**Kick-off memo: six-axis arm on a floor track**

Customers who load machines and pallets along a line need one industrial arm to serve stations on both sides of a long aisle. We will build a six-axis arm of 125 kg payload and 3,100 mm reach to the wrist centre, riding on a 10 m floor track. We expect to sell 200 sets a year.

**Performance**
- The payload counts at the tool face, which follows ISO 9409-1-125-6-M10.
- Working travel on the track: at least 6.5 m, at 1.2 m/s.
- The three main joints reach 100°/s and the three wrist joints 150°/s. The arm must swing through at least 330° about its upright axis.
- With the track parked, the tool face returns to within 0.5 mm.

**Site**
- The floor strip is 12 m long and 1.2 m wide; the arm may sweep beyond it. The arm's mounting face may be no higher than 450 mm, so that floor pallets stay in reach.
- The floor is concrete, and up to 10 mm out of level along the strip.
- Arm and track together weigh no more than 4 t. No piece that we ship is longer than 4.5 m.
- The halls are dusty, with splashes of coolant: IP54 for the arm.
- The controller is a given. It stands in its own cabinet, runs seven 200 V servo axes, and its cables reach the track at mid-length.

**Safety**
The set works inside an interlocked fence. If control is lost at full speed, the carriage must stay on the track. A runaway of either joint that lifts the load must not break a main part of the arm.

**Cost**
We aim at 60,000 euros a set for parts and assembly, without the controller. Processes and suppliers are open.

---

### What the load does at full stretch

With the arm stretched level, the tool face is 3,315 mm from the upright axis J1. The payload alone makes 125 × 9.81 × 3.315 = 4.1 kN m there, and I estimate 7.4 kN m more for the links. I take the whole moving mass, with the payload and some reserve, as 1,880 kg, or 18.4 kN.

With rails some 850 mm apart, that weight resists sideways tipping with only 18.4 × 0.424 = 7.8 kN m, against 11.5. The carriage therefore has to be held down as well as carried. One rail can see 9.2 + 11.5 / 0.85 = 23 kN.

### A bed that ships in three lengths

The 4 t limit leaves roughly 240 kg a metre for the bed, and the cost aim favours stock sections. I weld it from two S355 hollow sections, 260 × 100 × 10 mm, with cross members between them. Sections of 4, 3 and 3 m meet the shipping limit. Plates with twelve M10 screws and four dowels join each beam.

Feet stand at most 1,225 mm apart. There 23 kN at mid-span bends a beam by 23,000 × 1,225³ / (48 × 210,000 × 54.3 × 10⁶) = 0.08 mm. Twenty hollow levelling bolts take up the floor, and the anchors pass through them.

### Rails on the sides, not on top

Rails on top of the beams would stack seat, rail, roller and plate to 310 + 12 + 25 + 72 + 29 = 448 mm, with nothing left for clearance. I put them on the beams' outer sides, and the mounting face comes to 405 mm.

Recirculating ball guides would be compact, but they want closely parallel rails across three bolted sections. Flat C45 bars, 50 × 25 mm, with stud rollers cost less and can be adjusted. Each of six blocks has a fixed roller above the rail, and eccentric ones below it and outside. The seats under the rails are milled and ground after welding; the rails are ground, and must be hardened too, which the model doesn't call for yet.

### Moving 1.9 t at 1.2 m/s

A ball screw of 63 mm, 7 m long between simple bearings, would whirl near 160 rpm; at 40 mm lead that is about 0.1 m/s. A module 3 rack has no such limit. A 22 N m servo through 10 to 1 turns a pinion of 43 mm pitch radius:

- force: 22 × 10 × 0.94 / 0.043 = 4.8 kN rated, 10.6 kN at the amplifier's limit
- speed: 1.35 m/s at 3,000 rpm

Two jack screws slide the gearbox plate by 2 mm either way to set the mesh, and a key takes the rack force.

### Ending a runaway

The carriage carries ½ × 1,880 × 1.35² = 1.7 kJ, and the drive's rotor about 0.6 kJ. Rubber buffers alone take perhaps 0.5 kJ. The brake alone would need about 550 mm, and the overtravel switches trip 281 mm before the absorbers.

A hydraulic absorber for each direction therefore rides under the carriage and meets a striker on the near beam. If the motor still pushes at its peak over the 99 mm used, the energy is 2.3 + 10.6 × 0.099 = 3.35 kJ. A standard absorber of this size is rated for 3.4, and 1.5% in hand is too little on estimated masses. I take the safety type with the same thread and stroke, rated for 6.8. It is made for rare stops, and only an overrun meets it.

### Lifting: a spring beside the J2 motor

Right forward, J2 must hold 3.7 kN m of payload and an estimated 5.9 of links, 9.6 in all. Its motor and reducer give 30 × 208 × 0.8 = 5.0 kN m. Doubling the drive costs money and mass, and a counterweight adds inertia to every track start.

Three nested springs pull at a crank of 185 mm instead. At full forward lean they give 72 N/mm × 377 mm = 27.1 kN, on a lever of 184 mm: 5.0 kN m. The motor is left with about 4.6 there, and with up to 4.95 near 37° of lean, where the springs help less.

### Wrist motors stay at the elbow

The three wrist motors weigh 29 kg. At the wrist they would add 29 × 9.81 × 1.67 = 0.48 kN m, and push J2 to 5.4 kN m, past its rating. They sit behind a spur gearbox at the elbow and drive three concentric shafts through the forearm.

| Axis | Needed | Rated | Speed |
|---|---|---|---|
| J1 | acceleration only | 4.4 kN m | 130°/s |
| J2 | 4.95 kN m | 5.0 kN m | 115°/s |
| J3 | 2.4 payload + 2.1 links (estimate) | 4.6 kN m | 125°/s |
| J4 | 0.26 kN m payload, J5 bent | 0.84 kN m | 183°/s |
| J5 | 0.26 kN m payload | 0.78 kN m | 182°/s |
| J6 | none with a centred load | 0.41 kN m | 266°/s |

J1 peaks at 9.7 kN m. On an estimated 3,000 kg m² that reaches 100°/s in about 0.5 s.

The J1 and wrist spur gears stand before the reducers. At J1, 0.25 mm of tooth play on a radius of 135 mm would move the tool by 6.1 mm; divided by the reducer's 47.8 it is 0.13 mm.

### Joint stops that fold

J2 and J3 each have a pin that meets a mild steel cup one degree past the range. The cup's wall is 338 mm² in section, so the highest drive peak, 48 kN, loads it to 142 MPa. In a crash it folds at an estimated 73 kN, and is renewed.

### Castings, and what 200 a year allows

Die-casting tools would not pay at this volume. The large bodies are sand cast, with 2° of draft (1° on the elbow), cores for the hollows and 3 mm of stock on most seats. Base and balancer case are grey iron. Turret, upper arm and wrist bodies are ductile iron. Elbow, forearm and bell are A356, since J3 has only about 0.1 kN m in hand.

Gears are hobbed from 16MnCr5 and case hardened; their teeth are not ground. The motor and cable covers and the brackets are cut and bent sheet. Reducers, motors, bearings, mitre gears, chain and absorbers are bought.

### Cables

The chain is fixed at the bed's middle, where the cabinet's cables arrive, and its lower run lies in the trough between the beams. In the base the harness has a loose turn of 1.4 m, so 185° of J1 twists it by 132° a metre. It rises through J1 and loops past J2 and J3 in two sleeves. No cable passes the wrist.

### Building and servicing it

1. Weld, machine and paint the bed sections; level, join and anchor them.
2. Line up rails and racks on their screws' play, then ream and dowel them.
3. Run the carriage on, set the eccentrics, and fit posts, absorbers and drive.
4. Lower the base over two pins; add J1, turret, J2 and upper arm.
5. Close the balancer in a press and pin it in with the arm upright.
6. Add elbow, shafts, forearm, wrist, motors, harness and covers.

Grease rooms have nipples and outlet plugs, and a dispenser feeds the track pinion.

### Check against the brief

- **Payload 125 kg:** not shown: J2 needs 4.95 of 5.0 kN m and J3 4.5 of 4.6, on estimated links. Their masses must first be taken from the model; heavier ones need stronger drives. A load well in front of the tool face must be lighter. Motor heating is to be tested.
- **Reach:** met, 312 + 1,043 + 1,745 = 3,100 mm.
- **Tool face:** met, to the ISO pattern.
- **Travel and track speed:** met, 7.58 m and 1.35 m/s.
- **Joint speeds and swing:** met; the slowest main joint makes 115°/s, the slowest wrist joint 182°/s, and J1 turns 370°.
- **Return within 0.5 mm:** to be tested. J1's gears use 0.13 mm and the track pinion about 0.25, which leaves 0.12 for the reducers. Their lost motion must be worked out; the parked carriage may need a clamp.
- **Floor strip:** met, 1,020 mm wide and 10.08 m over the posts. The chain's loop stands 210 mm past one end in work and 510 in an overrun, 10.55 m in all.
- **Mounting height:** met, 405 mm.
- **Uneven floor:** met; the bed can go 8 mm up and 10 down.
- **Mass and longest piece:** met, 3.6 t by estimate and 4 m.
- **IP54:** to be tested.
- **Controller:** met; all seven motors run on 200 V.
- **Runaway carriage:** to be tested. By calculation the absorber is rated for twice the energy that it meets at the drive's peak, but the side holders may slip on their screws. Afterwards they and the eccentrics must be set again. The holders' grip is to be calculated before release, and dowels added if it falls short.
- **Runaway J2 or J3:** the cups are too small by calculation. At J2 the payload alone brings ½ × 125 × 6.0² = 2.3 kJ and the motor's peak 42 kN × 0.058 m = 2.4, against 4.2; J3 has 2.4 against 1.9. They need a longer fold, then a test.
- **Cost:** not costed; a priced parts list and assembly hours must settle it. The welded bed, flat rails, sand castings and bought reducers serve it.

Three more weak spots stay open. J1 has no fixed stop, only threads for optional ones; a runaway could tear the harness, so it needs a stop that allows the 370°. Nothing but the links' own stops carries the chain's upper run, up to 4.4 m long in work and 4.6 in an overrun; its maker must confirm that span, or rollers must carry it. The balancer springs work up to 845 MPa, so they depend on presetting and peening. I order them with both: shot-peened first, then preset. Their fatigue life has yet to be calculated.

design.py (build123d, millimetres) builds the pieces and their assembly, and ends with product, the parts list, where each made piece names the folder of its shop programs. Its other words: bodies: what moves as one, the first standing still; joins: how the copies of a body hold; joints: a tree, each at 0 in the pose drawn; stops: copies that meet at the end of a range; loops: pins that close a linkage; couples: gears, screws, belts and cables; followers: pushed along until they touch; springs: their two ends; cables: drawn only; order: each copy with the way it comes from, and how far; show: about six seconds of the product at work; stands: false if it is held, hung or bolted down; mounted: what a wall, door or bench holds; yearly: how many are made in a year; spec: the ratings, loads, sizes and flows of such a product; drives: what moves each axis; tools: tool points with their payload; tolerances: datums, sizes and fits that matter, by piece. Part 1 of 6:

FILE: design.py
"""A six-axis arm of 125 kg payload and 3,100 mm reach on a 10 m floor track."""
import math
from bisect import bisect
from functools import cache
from itertools import accumulate
from typing import NamedTuple

from build123d import *


# ======================================================================== kinds of size
PITCH = {3: 0.5, 4: 0.7, 5: 0.8, 6: 1, 8: 1.25, 10: 1.5, 12: 1.75, 16: 2, 20: 2.5, 30: 2}
CLEARANCE = {3: 3.4, 4: 4.5, 5: 5.5, 6: 6.6, 8: 9, 10: 11, 12: 13.5, 16: 17.5, 20: 22}
COUNTERBORE = {4: 8, 5: 10, 6: 11, 8: 15, 10: 18, 12: 20, 16: 26, 20: 33}
CAP_HEAD = {3: (5.5, 2.5), 4: (7, 3), 5: (8.5, 4), 6: (10, 5), 8: (13, 6), 10: (16, 8), 12: (18, 10), 16: (24, 14), 20: (30, 17)}  # ISO 4762: across, key
WASHERS = {8: (8.4, 16, 1.6), 10: (10.5, 20, 2), 12: (13, 24, 2.5)}  # ISO 7089, hardened: they keep the heads under 210 MPa on cast aluminium
DIAMOND = (0.12, 0.7)  # a diamond dowel's lands and waist, as shares of its diameter
DIAMOND_TIGHT, DIAMOND_PLAY = 0.025, 0.04  # its shank's interference, and its head's play, with which it gives way by 0.14 to each side
DRILL_POINT, JIG_DRILL_POINT = 140, 118
STOCK = 3  # left on castings for machining
DRAFT = 2
BACKLASH = 0.2  # the shop grinds no teeth, so hardened gears get a tenth of their module
TIGHT = 0.01  # interference of keyed hubs, and of bearing rings; a ring that stands still and is trapped both ways is a light fit (K6)
SLIDING = 0.02  # play (H7) of an outer ring that no press tool can back: it slides in, and is bedded in a retaining compound that can be parted
EDGE_BREAK = 0.5  # chamfer of the cut edges that a hand meets
# Cap screws are class 12.9. All threads get threadlocker, and the flat joints of the grease rooms a liquid gasket


class Bolts(NamedTuple):
    """A set of screws: thread, length, thickness that they clamp to the joint's face, and places on that face."""
    d: int
    length: int
    grip: float
    points: list
    standard: str = "ISO4762"
    washer: bool = False

    @property
    def head(self):
        return self.grip + (WASHERS[self.d][2] if self.washer else 0)


class Dowels(NamedTuple):
    """A set of dowels: diameter, length, how much of it lies under the joint's face, places on that face, and the oversize of the holes above it."""
    d: int
    length: int
    sunk: float
    points: list
    play: float = 0


class Drilled(NamedTuple):
    """Like holes. Each mouth's z points out of the metal; sink is a counterbore (diameter, depth), and beyond the depth of a passage that goes on past a thread."""
    mouths: list
    d: float
    depth: float
    kind: str = "drill"
    through: bool = False
    sink: tuple = None
    pitch: float = 0
    beyond: float = 0
    tip: float = DRILL_POINT

    @property
    def drill_d(self):
        return {"drill": self.d, "tap": round(self.d - self.pitch + 0.01, 1), "ream": round(self.d, 1) - 0.25}[self.kind]

    @property
    def drill_depth(self):
        return self.beyond or self.depth + (0 if self.through else {"drill": 0, "tap": 2 * self.pitch, "ream": 1.5}[self.kind])


class Bored(NamedTuple):
    """A round cut in a casting or plate: a "seat" that fits, a "room", or a "face"; cored is the hole that is there before."""
    mouth: Location
    d: float
    depth: float
    cored: float = 0
    kind: str = "seat"


class Rim(NamedTuple):
    """A round edge of a machined face, which is broken; side is 1 round the face and -1 round a hollow in it."""
    face: Location
    d: float
    side: int = 1


class Turned(NamedTuple):
    """A round piece along z: corners (diameter, z[, radius]) outside and inside, and the chamfer of its square edges."""
    outer: list
    inner: list = ()
    edge: float = 0.5


class Teeth(NamedTuple):
    module: float
    count: int
    z0: float
    z1: float
    helix: float = 0
    backlash: float = BACKLASH  # the teeth are thinner by half of it

    @property
    def radius(self):
        return self.module * self.count / 2 / math.cos(math.radians(self.helix))


class Key(NamedTuple):
    """DIN 6885 A: shaft, width, height, length, and the keyway's depth in the shaft."""
    shaft: float
    w: float
    h: float
    length: float
    sunk: float

    @property
    def floor(self):
        return self.shaft / 2 - self.sunk

    @property
    def roof(self):
        return self.floor + self.h + 0.3


class Folded(NamedTuple):
    """Bent sheet: path gives the corners of its underside seen along the bends, edge its outline as (leg, distance along that leg, across)."""
    t: float
    radius: float
    path: list
    edge: list
    holes: list = ()


class AnglePlug(NamedTuple):
    """A round plug with a coupling nut: its thread, and where its outlet lies from the socket's face."""
    thread: float
    pitch: float
    grip: float
    rise: float
    reach: float


class Servo(NamedTuple):
    square: float
    flange: float
    length: float
    cap: float
    pilot: float
    shaft_length: float
    key: Key
    bolts: Bolts
    draw_bolt: int
    torque: float
    peak: float
    rpm: int
    plug: AnglePlug


class Connector(NamedTuple):
    """A rectangular bulkhead housing: its place along the plate, its sizes, and the height of its hood."""
    x: float
    body: tuple
    flange: tuple
    cutout: tuple
    bolts: Bolts
    hood: float


class Roller(NamedTuple):
    """A stud-type track roller: tread, shoulder, stud, and the stud's reach from the shoulder."""
    name: str
    d: float
    w: float
    shoulder: float
    stud: int
    reach: float
    thread: float


class Reducer(NamedTuple):
    """A cycloidal reducer. z = 0 is the face that its case's flange bears on; sizes are (diameter, z)."""
    flange: tuple
    spigot: tuple
    top: float
    carrier: tuple
    bore: float
    case_bolts: Bolts
    carrier_bolts: Bolts
    ratio: float
    torque: float
    bolted_through: bool = False


def steps(z, *lands):
    """Corners of a stepped diameter that starts at z; each land is (diameter, z at its end)."""
    ends = [z, *(end for _, end in lands)]
    return [corner for (d, end), start in zip(lands, ends) for corner in ((d, start), (d, end))]


def polar(radius, angle):
    return radius * math.cos(math.radians(angle)), radius * math.sin(math.radians(angle))


def ring(d, count, first=0.0):
    return [polar(d / 2, first + 360 * k / count) for k in range(count)]


def grid(xs, ys):
    return [(x, y) for x in xs for y in ys]


def facing(at, z, x):
    return Location(Plane(at, x_dir=x, z_dir=z))


X, Y, Z = Vector(1, 0, 0), Vector(0, 1, 0), Vector(0, 0, 1)
OVER = Rot(180, 0, 0)


def level(z):
    return Pos(0, 0, z)


def spots(face, points):
    return [face * Pos(x, y) for x, y in points]


def tapped(face, bolts, through=0):
    """Threads under a joint's face, blind or through a wall of that thickness."""
    depth = through or math.ceil(bolts.length - bolts.head + 1.5 * PITCH[bolts.d])
    return Drilled(spots(face, bolts.points), bolts.d, depth, "tap", bool(through), None, PITCH[bolts.d])


def cleared(face, bolts, thick=0):
    """Clearance holes above a joint's face, counterbored where the piece is thicker than the grip."""
    thick = thick or bolts.grip
    sink = (WASHERS[bolts.d][1] + 1 if bolts.washer else COUNTERBORE[bolts.d], thick - bolts.grip) if thick > bolts.grip else None
    return Drilled(spots(face * level(thick), bolts.points), CLEARANCE[bolts.d], thick, "drill", True, sink)


def reamed_under(face, dowels, through=0):
    """Dowel holes under a joint's face, blind or through a wall of that thickness."""
    return Drilled(spots(face, dowels.points), dowels.d, through or dowels.sunk + 1, "ream", bool(through))


def reamed_above(face, dowels, through=0):
    """Their mates above it."""
    mouths = [at * (level(through) if through else OVER) for at in spots(face, dowels.points)]
    return Drilled(mouths, dowels.d + dowels.play, through or dowels.length - dowels.sunk + 1, "ream", bool(through))


def greased(mouths, wall):
    """M10 x 1 ports for DIN 71412 nipples and for screw plugs."""
    return Drilled(mouths, 10, wall, "tap", True, None, 1)


def grease_way(mouths, length):
    """Such a port at the mouth of a longer passage."""
    return greased(mouths, 8)._replace(through=False, beyond=length)


def collared(reducer, seat, end):
    """Lands of an input gear whose bearing lies in the carrier's groove; seat is the z of the reducer's face."""
    d, low = reducer.bore - 0.1, seat + reducer.carrier[1]
    return (d, low + 8.05), (d + 6, low + 17.95), (d, end)


# ======================================================================== the bed (x along it, z from the floor)
BED_END = 5000
BED_JOINTS = (-1000, 2000)
BEAM_W, BEAM_H, BEAM_WALL, BEAM_CORNER = 100, 260, 10, 14
BED_SIDE, BEAM_BOTTOM = 400, 50
BEAM_Y, BEAM_TOP = BED_SIDE - BEAM_W / 2, BEAM_BOTTOM + BEAM_H
TROUGH = 2 * (BED_SIDE - BEAM_W)
END_T = 20
BEAM_SPANS = {"left": (END_T - BED_END, BED_JOINTS[0]), "middle": BED_JOINTS, "right": (BED_JOINTS[1], BED_END - END_T)}
CROSS_W, CROSS_H, CROSS_WALL, CROSS_CORNER = 100, 60, 5, 8
DECK_T, DECK_LENGTH = 6, 960
DECK_TOP = BEAM_BOTTOM + CROSS_H + DECK_T
DECKS_X = range(500 - BED_END, BED_END, 1000)
END_PLATE = [(-BED_SIDE, BEAM_BOTTOM), (BED_SIDE, BEAM_BOTTOM), (BED_SIDE, BEAM_TOP, BEAM_CORNER), (TROUGH / 2, BEAM_TOP, BEAM_CORNER),
             (TROUGH / 2, DECK_TOP, 10), (-TROUGH / 2, DECK_TOP, 10), (-TROUGH / 2, BEAM_TOP, BEAM_CORNER), (-BED_SIDE, BEAM_TOP, BEAM_CORNER)]

FEET_X = (-4725, -3575, -2425, -1275, -725, 500, 1725, 2275, 3500, 4725)
FOOT_W, FOOT_OUT, FOOT_LAP, FOOT_T, FOOT_BOLT_Y = 176, 110, 40, 30, 60
FOOT_PLATE = [(-FOOT_W / 2, -FOOT_LAP), (FOOT_W / 2, -FOOT_LAP), (FOOT_W / 2, FOOT_OUT, 8), (-FOOT_W / 2, FOOT_OUT, 8)]
FOOT_HOLES = [Drilled([Pos(0, FOOT_BOLT_Y, FOOT_T)], 30, FOOT_T, "tap", True, None, PITCH[30])]
GUSSET_T, GUSSET_X = 20, 74
GUSSET = [(0, 0), (102, 0), (102, 6), (14, 62), (0, 62)]
PAD_T = 8
FLOOR_PAD = Turned(steps(0, (80, 10)), steps(0, (18, PAD_T), (31, 10)))
LEVELLER_HEX, LEVELLER_THREAD, LEVELLER_HEAD, LEVELLER_LENGTH, LEVELLER_BORE = 36, 60, 65, 79, 18
LEVELLER_SHANK = Turned(steps(0, (30, LEVELLER_THREAD), (27, LEVELLER_HEAD + 2)), edge=1.2)
NUT_M30, NUT_M16 = (30, 46, 15), (16, 24, 14.8)  # thread, across flats, height
ANCHOR = Turned(steps(0, (16, 106)), edge=1)  # without the 125 that are bonded into the floor

JOINT_PLATE = (210, 100, 20)
JOINT_Z = 112
JOINT_BOLTS = Bolts(10, 20, 9, grid(range(-85, 86, 34), (-32, 32)))
JOINT_DOWELS = Dowels(10, 20, 9, grid((-85, -25, 25, 85), [0]))
JOINT_HOLES = [cleared(level(0), JOINT_BOLTS, JOINT_PLATE[2]), reamed_above(level(0), JOINT_DOWELS)]

SCREW_PITCH = 125
RAIL_LENGTH, RAIL_H, RAIL_T, RAIL_Z = 2000, 50, 25, 242
# A welded section is stress-relieved and straightened to 2 mm. It is passed under the gantry, which mills its seats one by one, and they are then ground in one line.
# The beads of their stitch welds are left off
SEAT_W, SEAT_T, SEAT_STOCK = 40, 12, 4
RAIL_FACE = BED_SIDE + SEAT_T + RAIL_T
RAILS_X = range(-BED_END, BED_END, RAIL_LENGTH)


def screw_row(length, y=0):
    return [(SCREW_PITCH * (k + 0.5), y) for k in range(length // SCREW_PITCH)]


RAIL_BOLTS = Bolts(10, 25, 14, screw_row(RAIL_LENGTH))
# The bars' ends are ground, and leave a gap. Rails are lined up, and racks set to pitch with a counter-rack, on their screws' play;
# only then is each seat drilled and reamed, through the bar's own dowel holes.
RAIL_GAP, RACK_GAP = 0.2, 0.4
DOWEL_INSET = 32
RAIL_DOWELS = Dowels(8, 30, SEAT_T - 1, grid((DOWEL_INSET, RAIL_LENGTH - DOWEL_INSET), [0]))
RAIL_HOLES = [cleared(level(0), RAIL_BOLTS, RAIL_T), reamed_above(level(0), RAIL_DOWELS, RAIL_T)]
LONG_SEAT, SHORT_SEAT = RAIL_LENGTH, RAIL_LENGTH // 2  # a rail that bridges a joint of the bed lies on two short seats

RACK_LENGTH, RACK_SIDE, RACK_MODULE, RACK_PITCH = 1000, 29, 3, 10
RACK_HELIX = math.degrees(math.acos(math.pi * RACK_MODULE / RACK_PITCH))
RACK_FROM, RACK_TO, RACK_TIP_Y, RACK_SCREW_Y = -4085, 4915, 298, 19
RACK_BOLTS = Bolts(8, 30, 20, screw_row(RACK_LENGTH, RACK_SCREW_Y))
RACK_DOWELS = RAIL_DOWELS._replace(points=grid((DOWEL_INSET, RACK_LENGTH - DOWEL_INSET), [RACK_SCREW_Y]))
RACK_HOLES = [cleared(level(0), RACK_BOLTS, RACK_SIDE), reamed_above(level(0), RACK_DOWELS, RACK_SIDE)]
RACK_SEAT_Y = 328
RACK_SEATS_X = range(-3000, 4000, RACK_LENGTH)
RACK_SPANS = {"left": (RACK_FROM, RACK_SEATS_X.start), "middle": tuple(RACK_SEATS_X[:2]), "right": (RACK_SEATS_X.stop, RACK_TO)}
RACK_Z = BEAM_TOP + SEAT_T

POST_W, POST_T, POST_FROM, POST_TO, BUFFER_Z = 90, 40, 130, 420, 385
POST = [(-POST_W / 2, POST_FROM), (POST_W / 2, POST_FROM), (POST_W / 2, POST_TO, 8), (-POST_W / 2, POST_TO, 8)]
POST_BOLTS = Bolts(16, 45, 23, grid([0], (172, 216, 260)))
POST_HOLES = [cleared(level(0), POST_BOLTS, POST_T), Drilled([Pos(0, BUFFER_Z, POST_T)], 12, POST_T, "tap", True, None, PITCH[12])]
BUFFER_LENGTH, BUFFER_STUD = 72, 35
BUFFER = Turned([(12, -BUFFER_STUD), (12, 0), (68, 0), (64, 45, 60), (36, BUFFER_LENGTH)])
DOG, DOG_X, DOG_Y = (50, 30, 35), 4545, -335

TRAY_LENGTH, TRAY_W, TRAY_H, TRAY_T = 2000, 220, 78, 3
TRAY_BOLTS = Bolts(6, 10, TRAY_T, [(-380, -60), (380, 60)], "ISO7380")
CHAIN_BOLTS = Bolts(6, 16, 7, grid([60], (-68, 68)))
EARTH_LUG, LUG_T, EARTH_WASHER, EARTH_Y = (12, 23, 8), 1, (6.4, 11, 0.7), 66  # the lug: ring, reach, barrel
EARTH_BOLT = Bolts(6, 12, LUG_T + 2 * EARTH_WASHER[2], [(0, 0)])  # a toothed washer each side of the lug, on a land that is masked from paint; no threadlocker
BED_EARTH = (-480, 170)
TRAY = Folded(TRAY_T, 3, [(-TRAY_W / 2, TRAY_H), (-TRAY_W / 2, 0), (TRAY_W / 2, 0), (TRAY_W / 2, TRAY_H)],
              [(0, 0, 1 - TRAY_LENGTH / 2), (2, TRAY_H, 1 - TRAY_LENGTH / 2), (2, TRAY_H, TRAY_LENGTH / 2 - 1), (0, 0, TRAY_LENGTH / 2 - 1)],
              [(1, TRAY_W / 2 - y, x + deck, CLEARANCE[6]) for deck in (-500, 500) for x, y in TRAY_BOLTS.points]
              + [(1, TRAY_W / 2 - y, x, CLEARANCE[6]) for x, y in CHAIN_BOLTS.points])

# ======================================================================== the carriage (x from the J1 axis, z from the floor)
CARRIAGE_X = -940
CARRIAGE_FRONT, CARRIAGE_REAR, CARRIAGE_SIDE = -340, 1010, 510
CARRIAGE_STOCK, CARRIAGE_T = 30, 29  # levelled and ground on both faces, so that all six carrying rollers bear
SEAT_Z = 405
UNDER = SEAT_Z - CARRIAGE_T
CARRIAGE_PLATE = [(CARRIAGE_FRONT, -CARRIAGE_SIDE, 10), (CARRIAGE_REAR, -CARRIAGE_SIDE, 10), (CARRIAGE_REAR, CARRIAGE_SIDE, 10), (CARRIAGE_FRONT, CARRIAGE_SIDE, 10)]
TRAVEL = (BUFFER_LENGTH - BED_END - CARRIAGE_FRONT - CARRIAGE_X, BED_END - BUFFER_LENGTH - CARRIAGE_REAR - CARRIAGE_X)

TOP_ROLLER, GUIDE_ROLLER = Roller("NUKR 72", 72, 29, 44, 24, 49, 25), Roller("NUKRE 47", 47, 24, 33, 20, 40, 21)
TRACK_ROLLERS = {"Concentric": TOP_ROLLER, "Eccentric": GUIDE_ROLLER}
ROLLER_COLLAR, ROLLER_GRIP = (24, 18), 28  # the eccentric's collar, and the wall that a stud is clamped to
NUT_M20, NUT_M24 = (20, 30, 10), (24, 36, 12)
BLOCKS_X = (-200, 420, 950)
BLOCK_L, BLOCK_IN, BLOCK_OUT, BLOCK_LIP, BLOCK_BOTTOM, BLOCK_LIP_T = 110, RAIL_FACE + 1, 500, 400, 166, 30
BLOCK_BOLTS = Bolts(12, 35, 16, grid((-35, 35), (420, 478)))
TOP_STUD, LOWER_STUD = (facing((0, BLOCK_IN, RAIL_Z + side * (RAIL_H + roller.d) / 2), Y, X) for side, roller in ((1, TOP_ROLLER), (-1, GUIDE_ROLLER)))
BLOCK_POCKET = Bored(TOP_STUD * level(BLOCK_OUT - BLOCK_IN), 58, BLOCK_OUT - BLOCK_IN - ROLLER_GRIP, kind="room")
BLOCK_STEP = 226  # the lower nut stands free under it: a spanner turns it while a key holds the eccentric
SIDE_ROLLER_Y, SIDE_ROLLER_Z = RAIL_FACE + GUIDE_ROLLER.d / 2, RAIL_Z + (COUNTERBORE[RAIL_BOLTS.d] + RAIL_H) / 4  # its crown runs on the land above the rail's screws
HOLDER_BOLTS = Bolts(12, 35, 16, grid([SIDE_ROLLER_Y], (236, 330)))
HOLDER_W, HOLDER_BACK, HOLDER_FROM, HOLDER_TO, HOLDER_REACH, HOLDER_AXIS = 44, 16, 222, 344, 68, 46
HOLDER_SHELF = SIDE_ROLLER_Z + GUIDE_ROLLER.w / 2 + 1
HOLDER_HOLES = [cleared(level(0), HOLDER_BOLTS._replace(points=[(0, z) for _, z in HOLDER_BOLTS.points])),
                Drilled([facing((0, HOLDER_SHELF + ROLLER_GRIP, HOLDER_AXIS), Y, X)], ROLLER_COLLAR[0], ROLLER_GRIP, "ream", True)]
WIPER_T, WIPER_PLATE_T = 6, 2
WIPER_BOLTS = Bolts(5, 16, WIPER_T + WIPER_PLATE_T, [(452, RAIL_Z - 22), (452, RAIL_Z + 22)])
WIPER_FROM, WIPER_TO, WIPER_HALF = BED_SIDE + SEAT_T + 2, 464, 38

PINION_X = 850
PINION_TEETH = Teeth(RACK_MODULE, 27, 0, 31, -RACK_HELIX, 0.5)
PINION_Y = RACK_TIP_Y + RACK_MODULE - PINION_TEETH.radius
PINION_Z = RACK_Z - 1
PINION_KEY = Key(40, 12, 8, 45, 5)
TRACK_PINION = Turned(steps(0, (2 * (PINION_TEETH.radius + RACK_MODULE), 31), (66, 54)), steps(0, (40, 54)))
PINION_WASHER = Turned(steps(0, (56, 6)), steps(0, (CLEARANCE[16], 6)))
PINION_BOLT = Bolts(16, 35, 6, [(0, 0)])
GEARBOX_SQUARE, GEARBOX_H, GEARBOX_ADAPTER, GEARBOX_PILOT, GEARBOX_RATIO = 142, 178, (180, 50), 130, 10
GEARBOX_BOLTS = Bolts(10, 30, 15, ring(165, 4, 45))
# The gearbox stands on a plate that two jack screws slide across the bed, to set the pinion's mesh (x and y from the pinion).
DRIVE_FROM, DRIVE_TO, DRIVE_W, DRIVE_T, DRIVE_SLIDE = -160, 125, 160, 20, 2
GEARBOX_Z = SEAT_Z + DRIVE_T
DRIVE_WASHER = (13, 35, 5)  # DIN 6340, hardened, for slots: 70 kN of preload bears on the plate with 95 MPa
DRIVE_BOLTS = Bolts(12, 50, DRIVE_T + DRIVE_WASHER[2], grid((-142, 107), (-58, 58)))
# A key in the carriage guides the plate across the bed, and takes the rack's 10.6 kN along it with 72 MPa
GUIDE_KEY, GUIDE_KEY_AT, GUIDE_KEY_PLAY = Key(0, 14, 9, 56, 5.5), facing((95, 0, 0), Y, Z), 0.03
GUIDE_SLOT = GUIDE_KEY._replace(w=GUIDE_KEY.w + GUIDE_KEY_PLAY, length=GUIDE_KEY.length + 3 * DRIVE_SLIDE, sunk=GUIDE_KEY.roof)
GUIDE_KEY_SEAT, GUIDE_SLOT_AT = Pos(PINION_X, PINION_Y, CARRIAGE_T) * GUIDE_KEY_AT, GUIDE_KEY_AT * Rot(0, 0, 180)
DRIVE_OPENING = (180, 110, 40, PINION_X - 35, PINION_Y)
ADJUSTER, ADJUSTER_Y, JACK_Z = (70, 20, 25), 100, 12
ADJUSTER_BOLTS, JACK_BOLT = Bolts(8, 30, 16, grid((-22, 22), [0])), Bolts(10, 35, 35, [(0, 0)])
ADJUSTER_HOLES = [cleared(level(0), ADJUSTER_BOLTS, ADJUSTER[2]), tapped(facing((0, ADJUSTER[1] / 2, JACK_Z), Y, X), JACK_BOLT, ADJUSTER[1])]
ADJUSTERS = [Pos(PINION_X, PINION_Y) * Rot(0, 0, angle) * Pos(0, ADJUSTER_Y) for angle in (0, 180)]
GEARBOX_SEAT = Bored(level(DRIVE_T), GEARBOX_PILOT, DRIVE_T + 0.5)
GEARBOX_THREADS = Drilled(spots(level(GEARBOX_H), ring(200, 4, 45)), 12, 22, "tap", False, None, PITCH[12])
OUTPUT_THREAD = tapped(level(PINION_Z + 1 - GEARBOX_Z) * OVER, PINION_BOLT)
CARRIAGE_CLAMPS = grid([-280], (-370, 370))  # they hold the plate on the mill

CHAIN_W, CHAIN_H, CHAIN_PITCH, CHAIN_CHEEK, CHAIN_BAR, CHAIN_PIN = 190, 56, 78, 16, (44, 7, 4), 20
# TRAVEL ends at the buffers. The programmed stroke, -3290 to 4290, ends where the chain's lower run reaches the tray's end; the loop then stands 210 beyond it,
# in the bed's open end. Only an overrun takes links off the tray, four at most, and their stops carry them.
CHAIN_FIXED_X, CHAIN_END, CHAIN_RUN, CHAIN_KNUCKLES = 0, 120, 35, 9  # links in each straight run, bent joints in the loop
KNUCKLE, CHAIN_PLATE = 180 / CHAIN_KNUCKLES, CHAIN_CHEEK / 2 - 0.15
CHAIN_BEND, CHAIN_SAG = 30, 5  # what a link turns either way; its moulded stops, which allow next to no sag and carry the upper run, are left out
CHAIN_SLACK = 1.5
CHAIN_Z = DECK_TOP + TRAY_T
CHAIN_CABLES = {"switches": [(5, -66), (5, -60)], "arm": [(26, -36), (14, 0)], "track": [(13, 30), (8, 52)], "earth": [(6, EARTH_Y)]}  # diameter and place across the chain
RELIEF, RELIEF_X = (20, 166, CHAIN_H - 2 * CHAIN_BOLTS.grip), 18  # it grips the cables, in slots of an end bracket's cheeks
CHAIN_FLOORS = {"fixed": Pos(CHAIN_PITCH - CHAIN_END, 0, -CHAIN_H / 2), "moving": Pos(CHAIN_END, 0, CHAIN_H / 2) * Rot(0, 180, 0)}
BRACKET_H, BRACKET_W, BRACKET_T = CHAIN_Z + CHAIN_PITCH / math.tan(math.radians(KNUCKLE / 2)) - SEAT_Z, 220, 6
BRACKET_BOLTS = Bolts(10, 25, BRACKET_T, grid([915], (-80, 80)))
CHAIN_BRACKET = Folded(BRACKET_T, 8, [(890, 0), (955, 0), (955, BRACKET_H - BRACKET_T), (1020, BRACKET_H - BRACKET_T)],
                       [(0, 0, -BRACKET_W / 2), (2, 65, -BRACKET_W / 2), (2, 65, BRACKET_W / 2), (0, 0, BRACKET_W / 2)],
                       [(0, x - 890, y, CLEARANCE[10]) for x, y in BRACKET_BOLTS.points])
BRACKET_HOLES = [tapped(Pos(CHAIN_FIXED_X - CARRIAGE_X, 0, BRACKET_H), CHAIN_BOLTS, BRACKET_T)]
SWITCH = (40, 68, 20)
SWITCH_LEAD = 350  # from where a switch meets its dog to the buffers; the shock absorbers take what the brake leaves
SWITCHES_X = [side * (DOG_X - DOG[0] / 2 + SWITCH_LEAD) - CARRIAGE_X - end for side, end in zip((-1, 1), TRAVEL)]
SWITCH_BOLTS = Bolts(5, 30, SWITCH[2], grid((-15, 15), [-24]))
# At each end of the travel a shock absorber under the carriage meets a striker on the near beam's inner wall, and stops the carriage from full speed.
# The rubber buffers join in for BUFFER_GIVE; then the striker meets the absorber's mount, just before the stroke ends
ABSORBER_D, ABSORBER_PITCH, ABSORBER_L, ABSORBER_STROKE, ABSORBER_ENERGY = 64, 2, 191, 100, 6800
ABSORBER_ROD, ABSORBER_BUTTON, ABSORBER_NOSE, ABSORBER_TAIL, ABSORBER_FLATS = 19, (48, 22), 3, 26, (47, 19)
ABSORBER_Y, ABSORBER_Z, ABSORBER_SPARE, BUFFER_GIVE = -245, 270, 1, 30
ABSORBER_SUNK = ABSORBER_NOSE + ABSORBER_BUTTON[1] + ABSORBER_SPARE
ABSORBER_NUT, ABSORBER_NUT_SLOT = (ABSORBER_D, 76, 10), (6, 8)
MOUNT_W, MOUNT_L, MOUNT_H, MOUNTS_X = 90, 100, UNDER - ABSORBER_Z, (-50, 440)  # z along the absorber from the face that the striker meets, y up
MOUNTS = [facing((x, ABSORBER_Y, ABSORBER_Z), X * end, Y * end) for x, end in zip(MOUNTS_X, (-1, 1))]
MOUNT_RECESS = Bored(level(0), ABSORBER_D + 2, ABSORBER_SUNK, kind="room")  # the absorber is screwed in until its body is flush with this floor
MOUNT_THREAD = Drilled([level(-MOUNT_L) * OVER], ABSORBER_D, MOUNT_L - ABSORBER_SUNK, "tap", True, None, ABSORBER_PITCH)
MOUNT_TOP = facing((0, MOUNT_H, -MOUNT_L / 2), Y, X)
MOUNT_BOLTS = Bolts(16, 35, 12, grid((-21, 21), (-26, 26)))  # their heads lie under the arm's base, and a liquid gasket on each mount shuts their holes
MOUNT_KEY, MOUNT_KEY_AT = GUIDE_KEY, MOUNT_TOP * facing((0, 0, 0), X, Z)
MOUNT_SLOT = GUIDE_SLOT._replace(length=MOUNT_KEY.length + 0.4)
MOUNT_SLOTS_AT = [level(-UNDER) * at * MOUNT_KEY_AT * Rot(0, 0, 180) for at in MOUNTS]
STRIKER_L, STRIKER_W, STRIKER_T = 200, 80, 30
STRIKER = [(0, 0), (STRIKER_L, 0), (STRIKER_L - STRIKER_W, STRIKER_W), (0, STRIKER_W)]
STRIKERS = [facing((CARRIAGE_X + last + x + end * BUFFER_GIVE, -TROUGH / 2, ABSORBER_Z), Z * end, X * end) for last, x, end in zip(TRAVEL, MOUNTS_X, (-1, 1))]
GROMMET_AT, GROMMET = (760, -150), Turned(steps(-3, (24, 0), (22, CARRIAGE_T), (30, CARRIAGE_T + 3)), steps(-3, (14, CARRIAGE_T + 3)))
# The dispenser feeds a felt pinion that runs in the track pinion, through a gallery in the drive plate and the felt's hollow axle
FELT_TEETH = PINION_TEETH._replace(count=22, helix=RACK_HELIX)
FELT_X, DISPENSER_X, FEED_THREAD, FEED_BORE = -PINION_TEETH.radius - FELT_TEETH.radius, -125, 7, 4
FELT_FROM = PINION_Z - SEAT_Z
FELT_PINION = Turned(steps(0, (2 * (FELT_TEETH.radius + RACK_MODULE), FELT_TEETH.z1)), steps(0, (12.2, FELT_TEETH.z1)))
FELT_AXLE = Turned(steps(FELT_FROM - 4, (24, FELT_FROM - 0.2), (12, FELT_FROM + FELT_TEETH.z1 + 0.2), (20, 0), (10, FEED_THREAD)))
FELT_FEED = level(FELT_FROM + FELT_TEETH.z1 / 2)
GALLERY, GALLERY_PLUG = facing((DRIVE_FROM, 0, DRIVE_T / 2), -X, Y), Bolts(8, 8, 0, [(0, 0)], "ISO4026")
GALLERY_HOLES = [tapped(GALLERY, GALLERY_PLUG)._replace(beyond=FELT_X - DRIVE_FROM)]
DRIVE_HOLES = [tapped(level(DRIVE_T), GEARBOX_BOLTS, DRIVE_T), greased([Pos(DISPENSER_X, 0, DRIVE_T), Pos(FELT_X, 0) * OVER], FEED_THREAD + 2)._replace(through=False)]
DISPENSER = Turned([(10, -FEED_THREAD), (10, 0), (22, 0), (22, 12), (58, 24), (58, 92, 8), (40, 100)])

# ======================================================================== the arm's skeleton (x forward, y left, z from its seat)
J2_OUT, J2_UP, UPPER_ARM, ELBOW_UP, FOREARM, FLANGE_OUT = 312, 670, 1075, 225, 1730, 215
J2_POSE = -55
RANGES = {"J1": (-185, 185), "J2": (-60 - J2_POSE, 76 - J2_POSE), "J3": (-79 - J2_POSE, 222 - J2_POSE), "J4": (-360, 360), "J5": (-125, 125), "J6": (-360, 360)}
PAYLOAD = 125

MAIN_PLUG, MOTOR_PLUG, ENCODER_PLUG = AnglePlug(40, 1.5, 10, 26, 54), AnglePlug(28, 1.5, 10, 20, 42), AnglePlug(14, 1, 6, 10, 22)
MAIN_SERVO = Servo(174, 18, 205, 55, 114.3, 79, Key(35, 10, 8, 56, 5), Bolts(12, 35, 18, ring(200, 4, 45)), 12, 30, 100, 4000, MAIN_PLUG)
TRACK_SERVO = MAIN_SERVO._replace(length=358, torque=22, peak=64, rpm=3000, plug=MOTOR_PLUG)
WRIST_SERVO = Servo(130, 14, 185, 45, 110, 50, Key(24, 8, 7, 32, 4), Bolts(8, 25, 14, ring(145, 4, 45)), 8, 8, 32, 4000, MOTOR_PLUG)
GLAND_H, PORT_THREAD = 22, 5.5
CLIP_BORE, SLEEVE_D, CLIP_W, CLIP_BOLT = 30, 46, 20, Bolts(6, 12, 3, [(0, 0)])
CLIP_CENTRES = {d: (0, d / 2 + 15, d / 2 + 5) for d in (CLIP_BORE, SLEEVE_D)}
PILOT_LENGTH, SEAL_CORD, SEAL_GROOVE, SEAL_DEPTH = 9, 2.5, (3.4, 2), 4.5
CARRIER_ARCS = [polar(105, arc + 16 * (k - 2.5)) for arc in (55, 175, 295) for k in range(6)]

J1_REDUCER = Reducer((480, 110), (400, -20), 110, (380, -15, 120), 180, Bolts(16, 120, 92, ring(444, 16, 11.25)),
                     Bolts(16, 70, 45, [polar(165, a) for a in (*range(45, 226, 18), 315)]), 47.8, 4900)
J2_REDUCER = Reducer((400, 30), (330, -90), 45, (290, -85, 55), 58, Bolts(12, 40, 17, ring(368, 20, 9)), Bolts(16, 170, 145, CARRIER_ARCS), 208, 7000)
J3_REDUCER = Reducer((325, 40), (270, -55), 100, (250, -50, 110), 58, Bolts(12, 65, 40, ring(298, 16, 11.25)), Bolts(16, 70, 45, CARRIER_ARCS), 192, 4900)
J4_REDUCER = Reducer((232, 20), (180, -60), 26, (160, -55, 32), 72, Bolts(10, 40, 20, ring(208, 12, 15)), Bolts(10, 80, 63, ring(120, 8, 22.5)), 51, 980, True)
J5_REDUCER = Reducer((224, 24), (170, -30), 38, (140, -40, 36), 32, Bolts(8, 55, 40, ring(198, 12, 15), washer=True), Bolts(8, 80, 68, ring(112, 12, 15)), 71, 780, True)
J6_CIRCLE = 96
J6_REDUCER = Reducer((160, 20), (126, -20), 34, (110, -17, 40), 28, Bolts(6, 35, 20, ring(144, 12, 15)), Bolts(6, 20, 8.5, ring(J6_CIRCLE, 12, 15)), 63, 410)
FLANGE_DOWEL = Dowels(6, 16, 8, [(0, J6_CIRCLE / 2)])

# ------------------------------------------------------------------------ base
BASE_H, BASE_FOOT_T, BASE_RELIEF, BASE_FRONT, BASE_REAR, BASE_SIDE, RUNNER_W = 215, 35, 4, 305, -445, 305, 56
BASE_FOOT = [(BASE_REAR, -BASE_SIDE, 25), (BASE_FRONT, -BASE_SIDE, 25), (BASE_FRONT, BASE_SIDE, 25), (BASE_REAR, BASE_SIDE, 25)]
# The base stands on a closed, milled rim, with a liquid gasket
BASE_RIM = [(BASE_FRONT - BASE_REAR - 2 * inset, 2 * (BASE_SIDE - inset), 24, (BASE_FRONT + BASE_REAR) / 2) for inset in (1, 1 + RUNNER_W)]
BASE_CONE = Turned([(592, 30), (490, 190, 60), (488, BASE_H + STOCK)])
# A floor closes the J1 reducer's underside round the cable pipe: grease goes in at the turret, down through the reducer, and out of this sump by a drain
BASE_CEILING, SUMP_Z, SUMP_BOSS, SUMP_HOLE = 168, 180, (150, 162), 112
BASE_ROOM = Turned([(562, -30), (560, 30), (474, BASE_CEILING), (SUMP_BOSS[0] + 20, BASE_CEILING), SUMP_BOSS, (SUMP_HOLE, SUMP_BOSS[1]), (SUMP_HOLE, SUMP_Z),
                    (392, SUMP_Z, 3), (392, BASE_H + 30)], edge=0)
DRAIN_RIB, DRAIN_RIB_X, DRAIN_RIB_H = (50, 36), 236, 204
DRAIN_SEAT_X, DRAIN_Z, DRAIN_SEAT_UNDER, DRAIN_CUT = 252, SUMP_Z + 6, 9, (40, 64, 12)  # the rib's end is milled flat for the plug's sealing ring
BASE_DRAIN = facing((DRAIN_SEAT_X, 0, DRAIN_Z), X, Y)
BASE_BOX, BASE_BOX_H, BASE_WALL = [(-440, -245, 25), (-120, -245), (-120, 245), (-440, 245, 25)], 210, 16
BASE_RIB, BASE_RIB_Y, BASE_RIB_H = (40, 70), 265, 185
BASE_BOLTS = Bolts(20, 60, 33, grid((-265, -200, 200, 265), (-276, 276)))
# The pins are tight in the carriage, and the base is lowered over them on holes from an oversize reamer; jigs hold the holes' position in both pieces
BASE_DOWELS, BASE_DOWEL_ZONE = Dowels(16, 50, 20, grid([-335], (-276, 276)), play=0.03), 0.06
GASKET_T, GASKET_FITTED = 5, 3.5
PANEL = Pos(BASE_BOX[0][0], 0, 30) * Rot(0, DRAFT, 0) * facing((-GASKET_FITTED, 0, 85), -X, -Y)
PANEL_SIZE, PANEL_T, PANEL_WINDOW = (424, 150), 4, (384, 112)
PANEL_BOLTS = Bolts(6, 16, PANEL_T, grid((-202, -150, 0, 150, 202), (-66, 66)))
CONNECTORS = {"Power": Connector(-95, (82, 94, 28), (90, 124), (71, 86), Bolts(5, 10, 6, grid((-32.5, 32.5), (-55, 55))), 60),  # size 32B
              "Signal": Connector(5, (44, 93, 28), (44, 114), (35, 86), Bolts(4, 10, 5, grid((-16, 16), (-51.5, 51.5))), 30)}  # size 16B
BATTERY_X, BATTERY_BOX = 148, (78, 78, 66)
BATTERY_BOLTS = Bolts(4, 10, 5, grid((-30, 30), (-46, 46)))
BOARD_X, BOARD_SIZE, STANDOFF = 73, (80, 96, 1.6), (7, 12)  # the encoders' junction and battery board
BOARD_BOLTS = Bolts(4, 8, BOARD_SIZE[2], grid((-33, 33), (-41, 41)), "ISO7380")
BOARD_PLUGS = {"controller": (0, 0), "battery": (16, 40), **dict(zip(RANGES, grid((-26, 26), (-22, -4, 14))))}
STANDOFF_THREAD = Drilled([level(STANDOFF[1])], 4, 8, "tap", False, None, PITCH[4])
BASE_CLAMPS = [greased(spots(level(BASE_FOOT_T), grid([225], (-225, 225))), BASE_FOOT_T - BASE_RELIEF),
               greased(spots(level(BASE_BOX_H), grid([-380], (-180, 180))), BASE_WALL)]  # they hold it on the mill, and are plugged afterwards
BASE_VENT = Rot(0, 0, 102) * facing((255.5, 0, 157), (160, 0, 51), Y)
BASE_CLIP = Pos(-216, 0, BASE_CEILING) * Rot(0, 180, 0)
PIPE_SEAL = (100, 120, 12)
BASE_BORES = [Bored(level(BASE_H + STOCK), 492, STOCK, 392, "face"), Bored(level(BASE_H), J1_REDUCER.spigot[0], 22, 392), Bored(level(SUMP_Z), *PIPE_SEAL[1:], SUMP_HOLE)]
EARTH_BOSS = (18, 3)
BASE_EARTH = Pos(-400, -276, BASE_FOOT_T + EARTH_BOSS[1]) * Rot(0, 0, 180)
# J1 goes more than a full turn, and has no fixed stop. The stops that limit it in a cell are bolted to the ribs and to the turret's back.
J1_STOP_SEATS = Drilled(spots(level(BASE_RIB_H), grid([0], (-274, 274))), 16, 28, "tap", False, None, PITCH[16])
BASE_HOLES = [tapped(level(BASE_H), J1_REDUCER.case_bolts), cleared(level(0), BASE_BOLTS, BASE_FOOT_T), reamed_above(level(0), BASE_DOWELS, BASE_FOOT_T), J1_STOP_SEATS,
              Drilled([BASE_EARTH * level(STOCK)], EARTH_BOLT.d, EARTH_BOLT.length + STOCK, "tap", False, (EARTH_BOSS[0] + 2, STOCK), PITCH[EARTH_BOLT.d]),
              tapped(PANEL, PANEL_BOLTS), tapped(BASE_CLIP, CLIP_BOLT), greased([BASE_VENT], BASE_WALL + 2), grease_way([BASE_DRAIN], 64)]

# ------------------------------------------------------------------------ turret
TURRET_Z, TURRET_SEAT, TURRET_DECK, TURRET_WING, TURRET_D = 330, BASE_H + J1_REDUCER.carrier[2], 398, 430, 500
DECK_OUTLINE = [(-255, 240), (-255, -115, 20), (-120, -215), (110, 0), (110, 240)]
WING_OUTLINE = [(-255, 195, 12), (116, 195, 12), (116, 405, 12), (-255, 405, 12)]
WING_POCKET, WING_ROOF = [(-235, 262, 15), (96, 262, 15), (96, 390, 15), (-235, 390, 15)], 412
FORK_TAB, FORK_TAB_Z = [(-150, -170), (-130, -335, 15), (-30, -335, 15), (-30, -170)], (385, 420)
J1_MOTOR_Y, J1_MOTOR_Z, J1_PAD = -170, 470, 190
GEAR_ROOM, PINION_ROOM, PIPE_HOLE = (288, 376), (106, 343), 94
TRUNNION_X, BALANCER_Y, POST_GAP, POST_BOSS = -270, 177, 153, (110, 80)
TURRET_SIDE = BALANCER_Y + POST_GAP + POST_BOSS[1]
WING_PAD, WING_PAD_H = [(-45, 396), (45, 396), (45, TURRET_SIDE, 5), (-45, TURRET_SIDE, 5)], 40
SIDE_PADS = [(64, 50, 6, -122, -425), (30, 24, 6, -204, -517)]
POST_BACK_X, LEFT_POST_Y, RIGHT_POST_Y = -250, 397, 17
LEFT_POST_SIDE = [(-244, 420), (-85, 420), (-224, 680), (-244, 680)]
RIGHT_POST_SIDE = [(-244, 385), (-184, 385), (-224, 680), (-244, 680)]
LEFT_POST_BACK = [(222, 420), (399, 420), (399, 670), (334, 670), (334, 585, 40)]
RIGHT_POST_BACK = [(-108, 378), (50, 378), (20, 500, 40), (20, 670), (-50, 670), (-50, 585, 40)]
POST_WEB = 28
J2_FACE_Y, J2_MOTOR_DEPTH = 55, 155
J2_SEAT = facing((J2_OUT, J2_FACE_Y, J2_UP), Y, X)
J2_MOTOR_SEAT = J2_SEAT * level(-J2_MOTOR_DEPTH) * OVER
J1_MOTOR_SEAT = Pos(0, J1_MOTOR_Y, J1_MOTOR_Z)
SHOULDER_DRUM = Turned([(284, -J2_MOTOR_DEPTH - STOCK), (292, -130, 8), (356, -122, 12), (358, -88, 6), (424, -80, 10), (428, STOCK)])
SHOULDER_PORT = facing((J2_OUT, J2_FACE_Y - 101, J2_UP + 179), Z, X)
SHOULDER_RIB, SHOULDER_RIB_T, SHOULDER_RIBS = [(128, -152), (152, -152, 10), (204, -92, 10), (204, -70), (128, -70)], 22, (-20, -65, -115, -160)
SHOULDER_ROOM = Turned([(106, -190), (106, -124), (250, -124), (322, -95), (322, 30)], edge=0)
PEDESTAL, PEDESTAL_Y = [(100, TURRET_Z), (262, TURRET_Z), (430, 560), (146, 648), (100, 420, 60)], (-75, 50)
PEDESTAL_POCKET, PEDESTAL_WEB = [(126, 404, 12), (284, 404, 12), (380, 540), (165, 600)], 26
# One degree past each end of J2 and J3 a pin on the upper arm meets a mild steel cup. The cup bears the drive's peak (48 kN) unharmed; in a crash it folds at 73 kN,
# takes 4.2 kJ at J2 or 1.9 at J3, and is then renewed. The pins are pressed into deep sockets and stay elastic
STOP_PIN_D, STOP_SOCKET, STOP_SPARE = 54, (50, 72), 1
STOP_PIN = Turned(steps(2 - STOP_SOCKET[1], (STOP_SOCKET[0] + 0.06, 0), (STOP_PIN_D, 88)), edge=1.2)
CRUSH_D, CRUSH_BORE, CRUSH_CAP_T, CRUSH_LENGTHS = 50, 45.5, 6, {"J2": 94, "J3": 48}
CRUSH_BOLT = Bolts(8, 16, 5, [(0, 0)], "ISO7380")
CRUSH_CUPS = {axis: Turned(steps(0, (CRUSH_D, length - CRUSH_CAP_T)), steps(0, (CLEARANCE[CRUSH_BOLT.d], CRUSH_BOLT.grip), (CRUSH_BORE, length - CRUSH_CAP_T)), 0.3)
              for axis, length in CRUSH_LENGTHS.items()}
CRUSH_CAP = Turned(steps(-4, (CRUSH_BORE + 0.07, 0), (CRUSH_D, CRUSH_CAP_T)))
STOP_PIN_R, STOP_PIN_ANGLE = 262, 40
STOP_PIN_AT = polar(STOP_PIN_R, STOP_PIN_ANGLE)

# Each J2 cup lies along the pin's way at the middle of its stroke, on a buttress of the drum (x away from the pin, y outward)
STOP_LUG_X, STOP_LUG_T, STOP_LUG_Y = 92, 54, 27
STOP_LUG = [(STOP_LUG_X + x, *rest) for x, *rest in ((-30, 160), (-30, 192), (0, 192, 14), (0, 291, 4), (15, 291, 8), (75, 180, 60), (116, 20))]
J2_STOP_LEAD = STOP_SPARE + math.degrees(math.asin((CRUSH_LENGTHS["J2"] + STOP_PIN_D / 2 - STOP_LUG_X) / STOP_PIN_R))
STOP_LUGS = [Pos(J2_OUT, STOP_LUG_Y, J2_UP) * Rot(0, J2_POSE + STOP_PIN_ANGLE + end + side * J2_STOP_LEAD, 0) * facing((0, 0, 0), -Y * side, X * side) for end, side in zip(RANGES["J2"], (-1, 1))]
J2_STOP_SEATS = [lug * facing((STOP_LUG_X, STOP_PIN_R, 0), -X, Y) for lug in STOP_LUGS]
PIN_BOLTS = Bolts(6, 16, 3.5, ring(62, 4, 45))
PIN_D, PIN_HEAD = 40, (80, 10)
TRUNNION_FACES = [facing((TRUNNION_X, BALANCER_Y + side * (POST_GAP + POST_BOSS[1]), J2_UP), Y * side, X) for side in (1, -1)]
PIPE_SEAT = TURRET_DECK - 3
PIPE_BOLTS = Bolts(6, 16, 6, ring(116, 4, 45))
CABLE_PIPE = Turned(steps(SUMP_BOSS[1] - PIPE_SEAT, (PIPE_SEAL[0], 0), (130, 6)), steps(SUMP_BOSS[1] - PIPE_SEAT, (88, 6)), 1.5)
PIPE_GROMMET, BUNDLE_Y, GROMMET_SPREAD = Turned(steps(-14, (89, 6), (100, 15))), 14, 1.7  # the cables fan out, each to a way of its own
# Each axis's power and encoder cable: diameter, and place in or beside the bundle
BUNDLE = {"J1": [(11, (-6, -22)), (6, (-14, -17))], "J2": [(11, (6, -22)), (6, (14, -17))], "J3": [(11, (-5, -5)), (6, (0, 11.5))],
          "J4": [(9, (-5, 5)), (6, (-11.5, 0))], "J5": [(9, (5, -5)), (6, (0, -11.5))], "J6": [(9, (5, 5)), (6, (11.5, 0))]}
GUIDE_BOLTS = Bolts(8, 20, 4, grid((44, 76), [365]))
HARNESS_GUIDE = Folded(4, 4, [(345, 0), (404, 0), (404, 98)], [(0, 0, -200), (1, 98, -200), (1, 98, -110), (1, 30, -30), (0, 0, -30)],
                       [(0, y - 345, -x, CLEARANCE[8]) for x, y in GUIDE_BOLTS.points] + [(1, 50, -170, 8), (1, 80, -170, 8)])
TURRET_CLIP = Pos(75, 335, TURRET_WING) * Rot(0, 0, 180)
TURRET_PORTS = spots(level(TURRET_DECK), [polar(112, 100), polar(112, 200)])
TURRET_CLAMPS = [Drilled(spots(facing((0, PEDESTAL_Y[1], 0), Y, X), [(150, -432), (240, -426)]), 10, PEDESTAL_WEB, "tap", True, None, PITCH[10]),
                 Drilled([facing((-170, LEFT_POST_Y, 490), Y, X)], 10, POST_WEB, "tap", True, None, PITCH[10]),
                 Drilled([Pos(-80, -305, FORK_TAB_Z[1])], 10, FORK_TAB_Z[1] - FORK_TAB_Z[0], "tap", True, None, PITCH[10]),
                 tapped(level(TURRET_WING), GUIDE_BOLTS, TURRET_WING - WING_ROOF), tapped(TURRET_CLIP, CLIP_BOLT, TURRET_WING - WING_ROOF),
                 greased(TURRET_PORTS, TURRET_DECK - GEAR_ROOM[1])]
TURRET_JIG_HOLES = [greased([SHOULDER_PORT], 36), Drilled([facing((WING_OUTLINE[0][0], 220, z), -X, Y) for z in (351, 393)], 12, 26, "tap", False, None, PITCH[12]),
                    *(tapped(seat, CRUSH_BOLT) for seat in J2_STOP_SEATS)]
TURRET_BORES = [Bored(level(TURRET_Z) * OVER, J1_REDUCER.carrier[0], TURRET_SEAT - TURRET_Z, GEAR_ROOM[0]),
                Bored(J1_MOTOR_SEAT, MAIN_SERVO.pilot, 12, PINION_ROOM[0]),
                Bored(level(TURRET_DECK), 131, 3, PIPE_HOLE, "room"), Bored(level(PIPE_SEAT), 100.1, 20, PIPE_HOLE),
                Bored(J2_SEAT * level(STOCK), 430, STOCK, 322, "face"), Bored(J2_SEAT, J2_REDUCER.spigot[0], 92, 322),
                Bored(J2_MOTOR_SEAT * level(STOCK), 290, STOCK, 106, "face"), Bored(J2_MOTOR_SEAT, MAIN_SERVO.pilot, 12, 106)]
TURRET_RIMS = [Rim(J2_SEAT, SHOULDER_DRUM.outer[-1][0]), Rim(J2_MOTOR_SEAT, SHOULDER_DRUM.outer[0][0] + 1)]
TURRET_HOLES = [cleared(level(TURRET_SEAT), J1_REDUCER.carrier_bolts, TURRET_DECK - TURRET_SEAT), tapped(J1_MOTOR_SEAT, MAIN_SERVO.bolts),
                tapped(level(PIPE_SEAT), PIPE_BOLTS), tapped(J2_SEAT, J2_REDUCER.case_bolts), tapped(J2_MOTOR_SEAT, MAIN_SERVO.bolts)]
TRUNNION_HOLES = [Drilled(TRUNNION_FACES, PIN_D, POST_BOSS[1], "ream", True), *(tapped(face, PIN_BOLTS) for face in TRUNNION_FACES)]

# J1 gears
CENTRE_GEAR_Z = 343
CENTRE_TEETH, J1_PINION_TEETH = Teeth(2.5, 108, 5, 28, backlash=0.25), Teeth(2.5, 28, 97, 123, backlash=0.25)
CENTRE_BOLTS = Bolts(8, 30, 16, ring(152, 6))
CENTRE_GEAR = Turned(steps(0, (196, 5), (275, 28)), steps(0, (178, 3), (108, 15.5), (120, 28)))
CENTRE_GEAR_HOLES = [cleared(level(3), CENTRE_BOLTS, 25)]
J1_INPUT = Turned(steps(40, (179.9, 118), (177.96, CENTRE_GEAR_Z + 3 - BASE_H)), steps(40, (124, CENTRE_GEAR_Z + 3 - BASE_H)))
J1_INPUT_THREADS = tapped(level(CENTRE_GEAR_Z + 3 - BASE_H), CENTRE_BOLTS)
J1_PINION = Turned(steps(12, (58, 97), (75, 123)), steps(12, (35, MAIN_SERVO.shaft_length + 2), (46, 123)))
J1_DRAW_BOLT, J1_WASHER = Bolts(12, 30, 6, [(0, 0)]), (13.5, 44, 4)
MAIN_DRAW_BOLT = Bolts(12, 50, 29, [(0, 0)])
J2_INPUT, J3_INPUT = (Turned(steps(12, (56, end)), steps(12, (35, MAIN_SERVO.shaft_length), (CLEARANCE[12], 108), (22, end))) for end in (205, 235))
GEARBOX_INPUT = Turned(steps(12, (50, 22.1), (60, 98.9)), steps(12, (35, 81), (0, 98.9)))

# ------------------------------------------------------------------------ upper arm (x along it from J2, y forward, z to the arm's left)
ARM_PARTING, ARM_WALL = 232, 13
ARM_ROWS = [(60, -150, 176, 96, 244), (200, -112, 190, 93, 250), (400, -56, 178, 94, 268), (600, -34, 166, 132, 284),
            (800, -48, 150, 184, 300), (900, -82, 142, 214, 305), (970, -120, 140, 224, 306), (1050, -140, 140, 226, 306)]
ARM_ROOM_ROWS = [(150, -126, 185, 94, 250), (240, -99, 188, 93, 254), *ARM_ROWS[2:6]]
ARM_FULLNESS = 5
ARM_WINDOWS, ARM_WINDOW_D = [(510, 72), (640, 68)], 64  # core holes
J2_HUB_IN, J2_HUB_FACE, J3_HUB_IN, J3_HUB_FACE, J3_FACE_Y = 90, 255, 220, 315, 160
J2_CARRIER_Y, J3_CARRIER_Y = J2_FACE_Y + J2_REDUCER.carrier[2], J3_FACE_Y + J3_REDUCER.carrier[2]
J2_HUB = Turned([(380, J2_HUB_IN), (390, ARM_PARTING), (388, 248, 10), (262, 248), (258, J2_HUB_FACE + STOCK)], edge=0)
J3_HUB = Turned([(329, J3_HUB_IN), (330, ARM_PARTING), (324, 309, 8), (286, 309), (282, J3_HUB_FACE + STOCK)], edge=0)
HUB_DISH, HUB_DISH_DEPTH, HUB_WALL, HUB_ROOM = 156, 4, 20, 150
J2_RECESS, J3_RECESS = (336, 12), (276, 44)
HUB_GALLERY = Turned(steps(128, (356, 233)), steps(128, (258, 233)), 8)
CRANK, CRANK_LUG, CRANK_LUG_IN, CRANK_BOSS, CLEVIS_GAP, CLEVIS_ROOT = 185, 54, 104, 88, 54, 126
CRANK_FACE = Pos(0, -CRANK, J2_HUB_FACE)
ARM_COVER_Y, ARM_BOSS_D = 334, 22
ARM_COVER_BOLTS = Bolts(6, 16, 2.5, [(460, 150), (665, 140), (665, 5), (462, 18)], "ISO7380")
ARM_COVER = Folded(2.5, 2.5, [(-20, ARM_COVER_Y), (205, ARM_COVER_Y), (205, ARM_COVER_Y - 40)],
                   [(1, 40, -200), (0, 195, -200), (0, 140, -215), (0, 150, -420), (0, 18, -445), (0, 0, -680), (0, 48, -700), (0, 130, -712), (0, 150, -850), (0, 195, -800), (1, 40, -800)],
                   [(0, y + 20, -x, CLEARANCE[6]) for x, y in ARM_COVER_BOLTS.points])
ARM_CLIP = Pos(575, 118, 289) * Rot(0, 0, 180)
J3_CLIP = Pos(841, 90, 317) * Rot(0, 0, 160)
STRAP_W, STRAP_BOLTS = 30, Bolts(6, 16, 4, [(105, 118), (165, -15)], "ISO7380")  # the J2 sleeve slides under this strap
ARM_PORTS = [Pos(x + dx, dy, z - HUB_DISH_DEPTH) for x, z in ((0, J2_HUB_FACE), (UPPER_ARM, J3_HUB_FACE)) for dx, dy in ((45, -15), (-45, 15))]
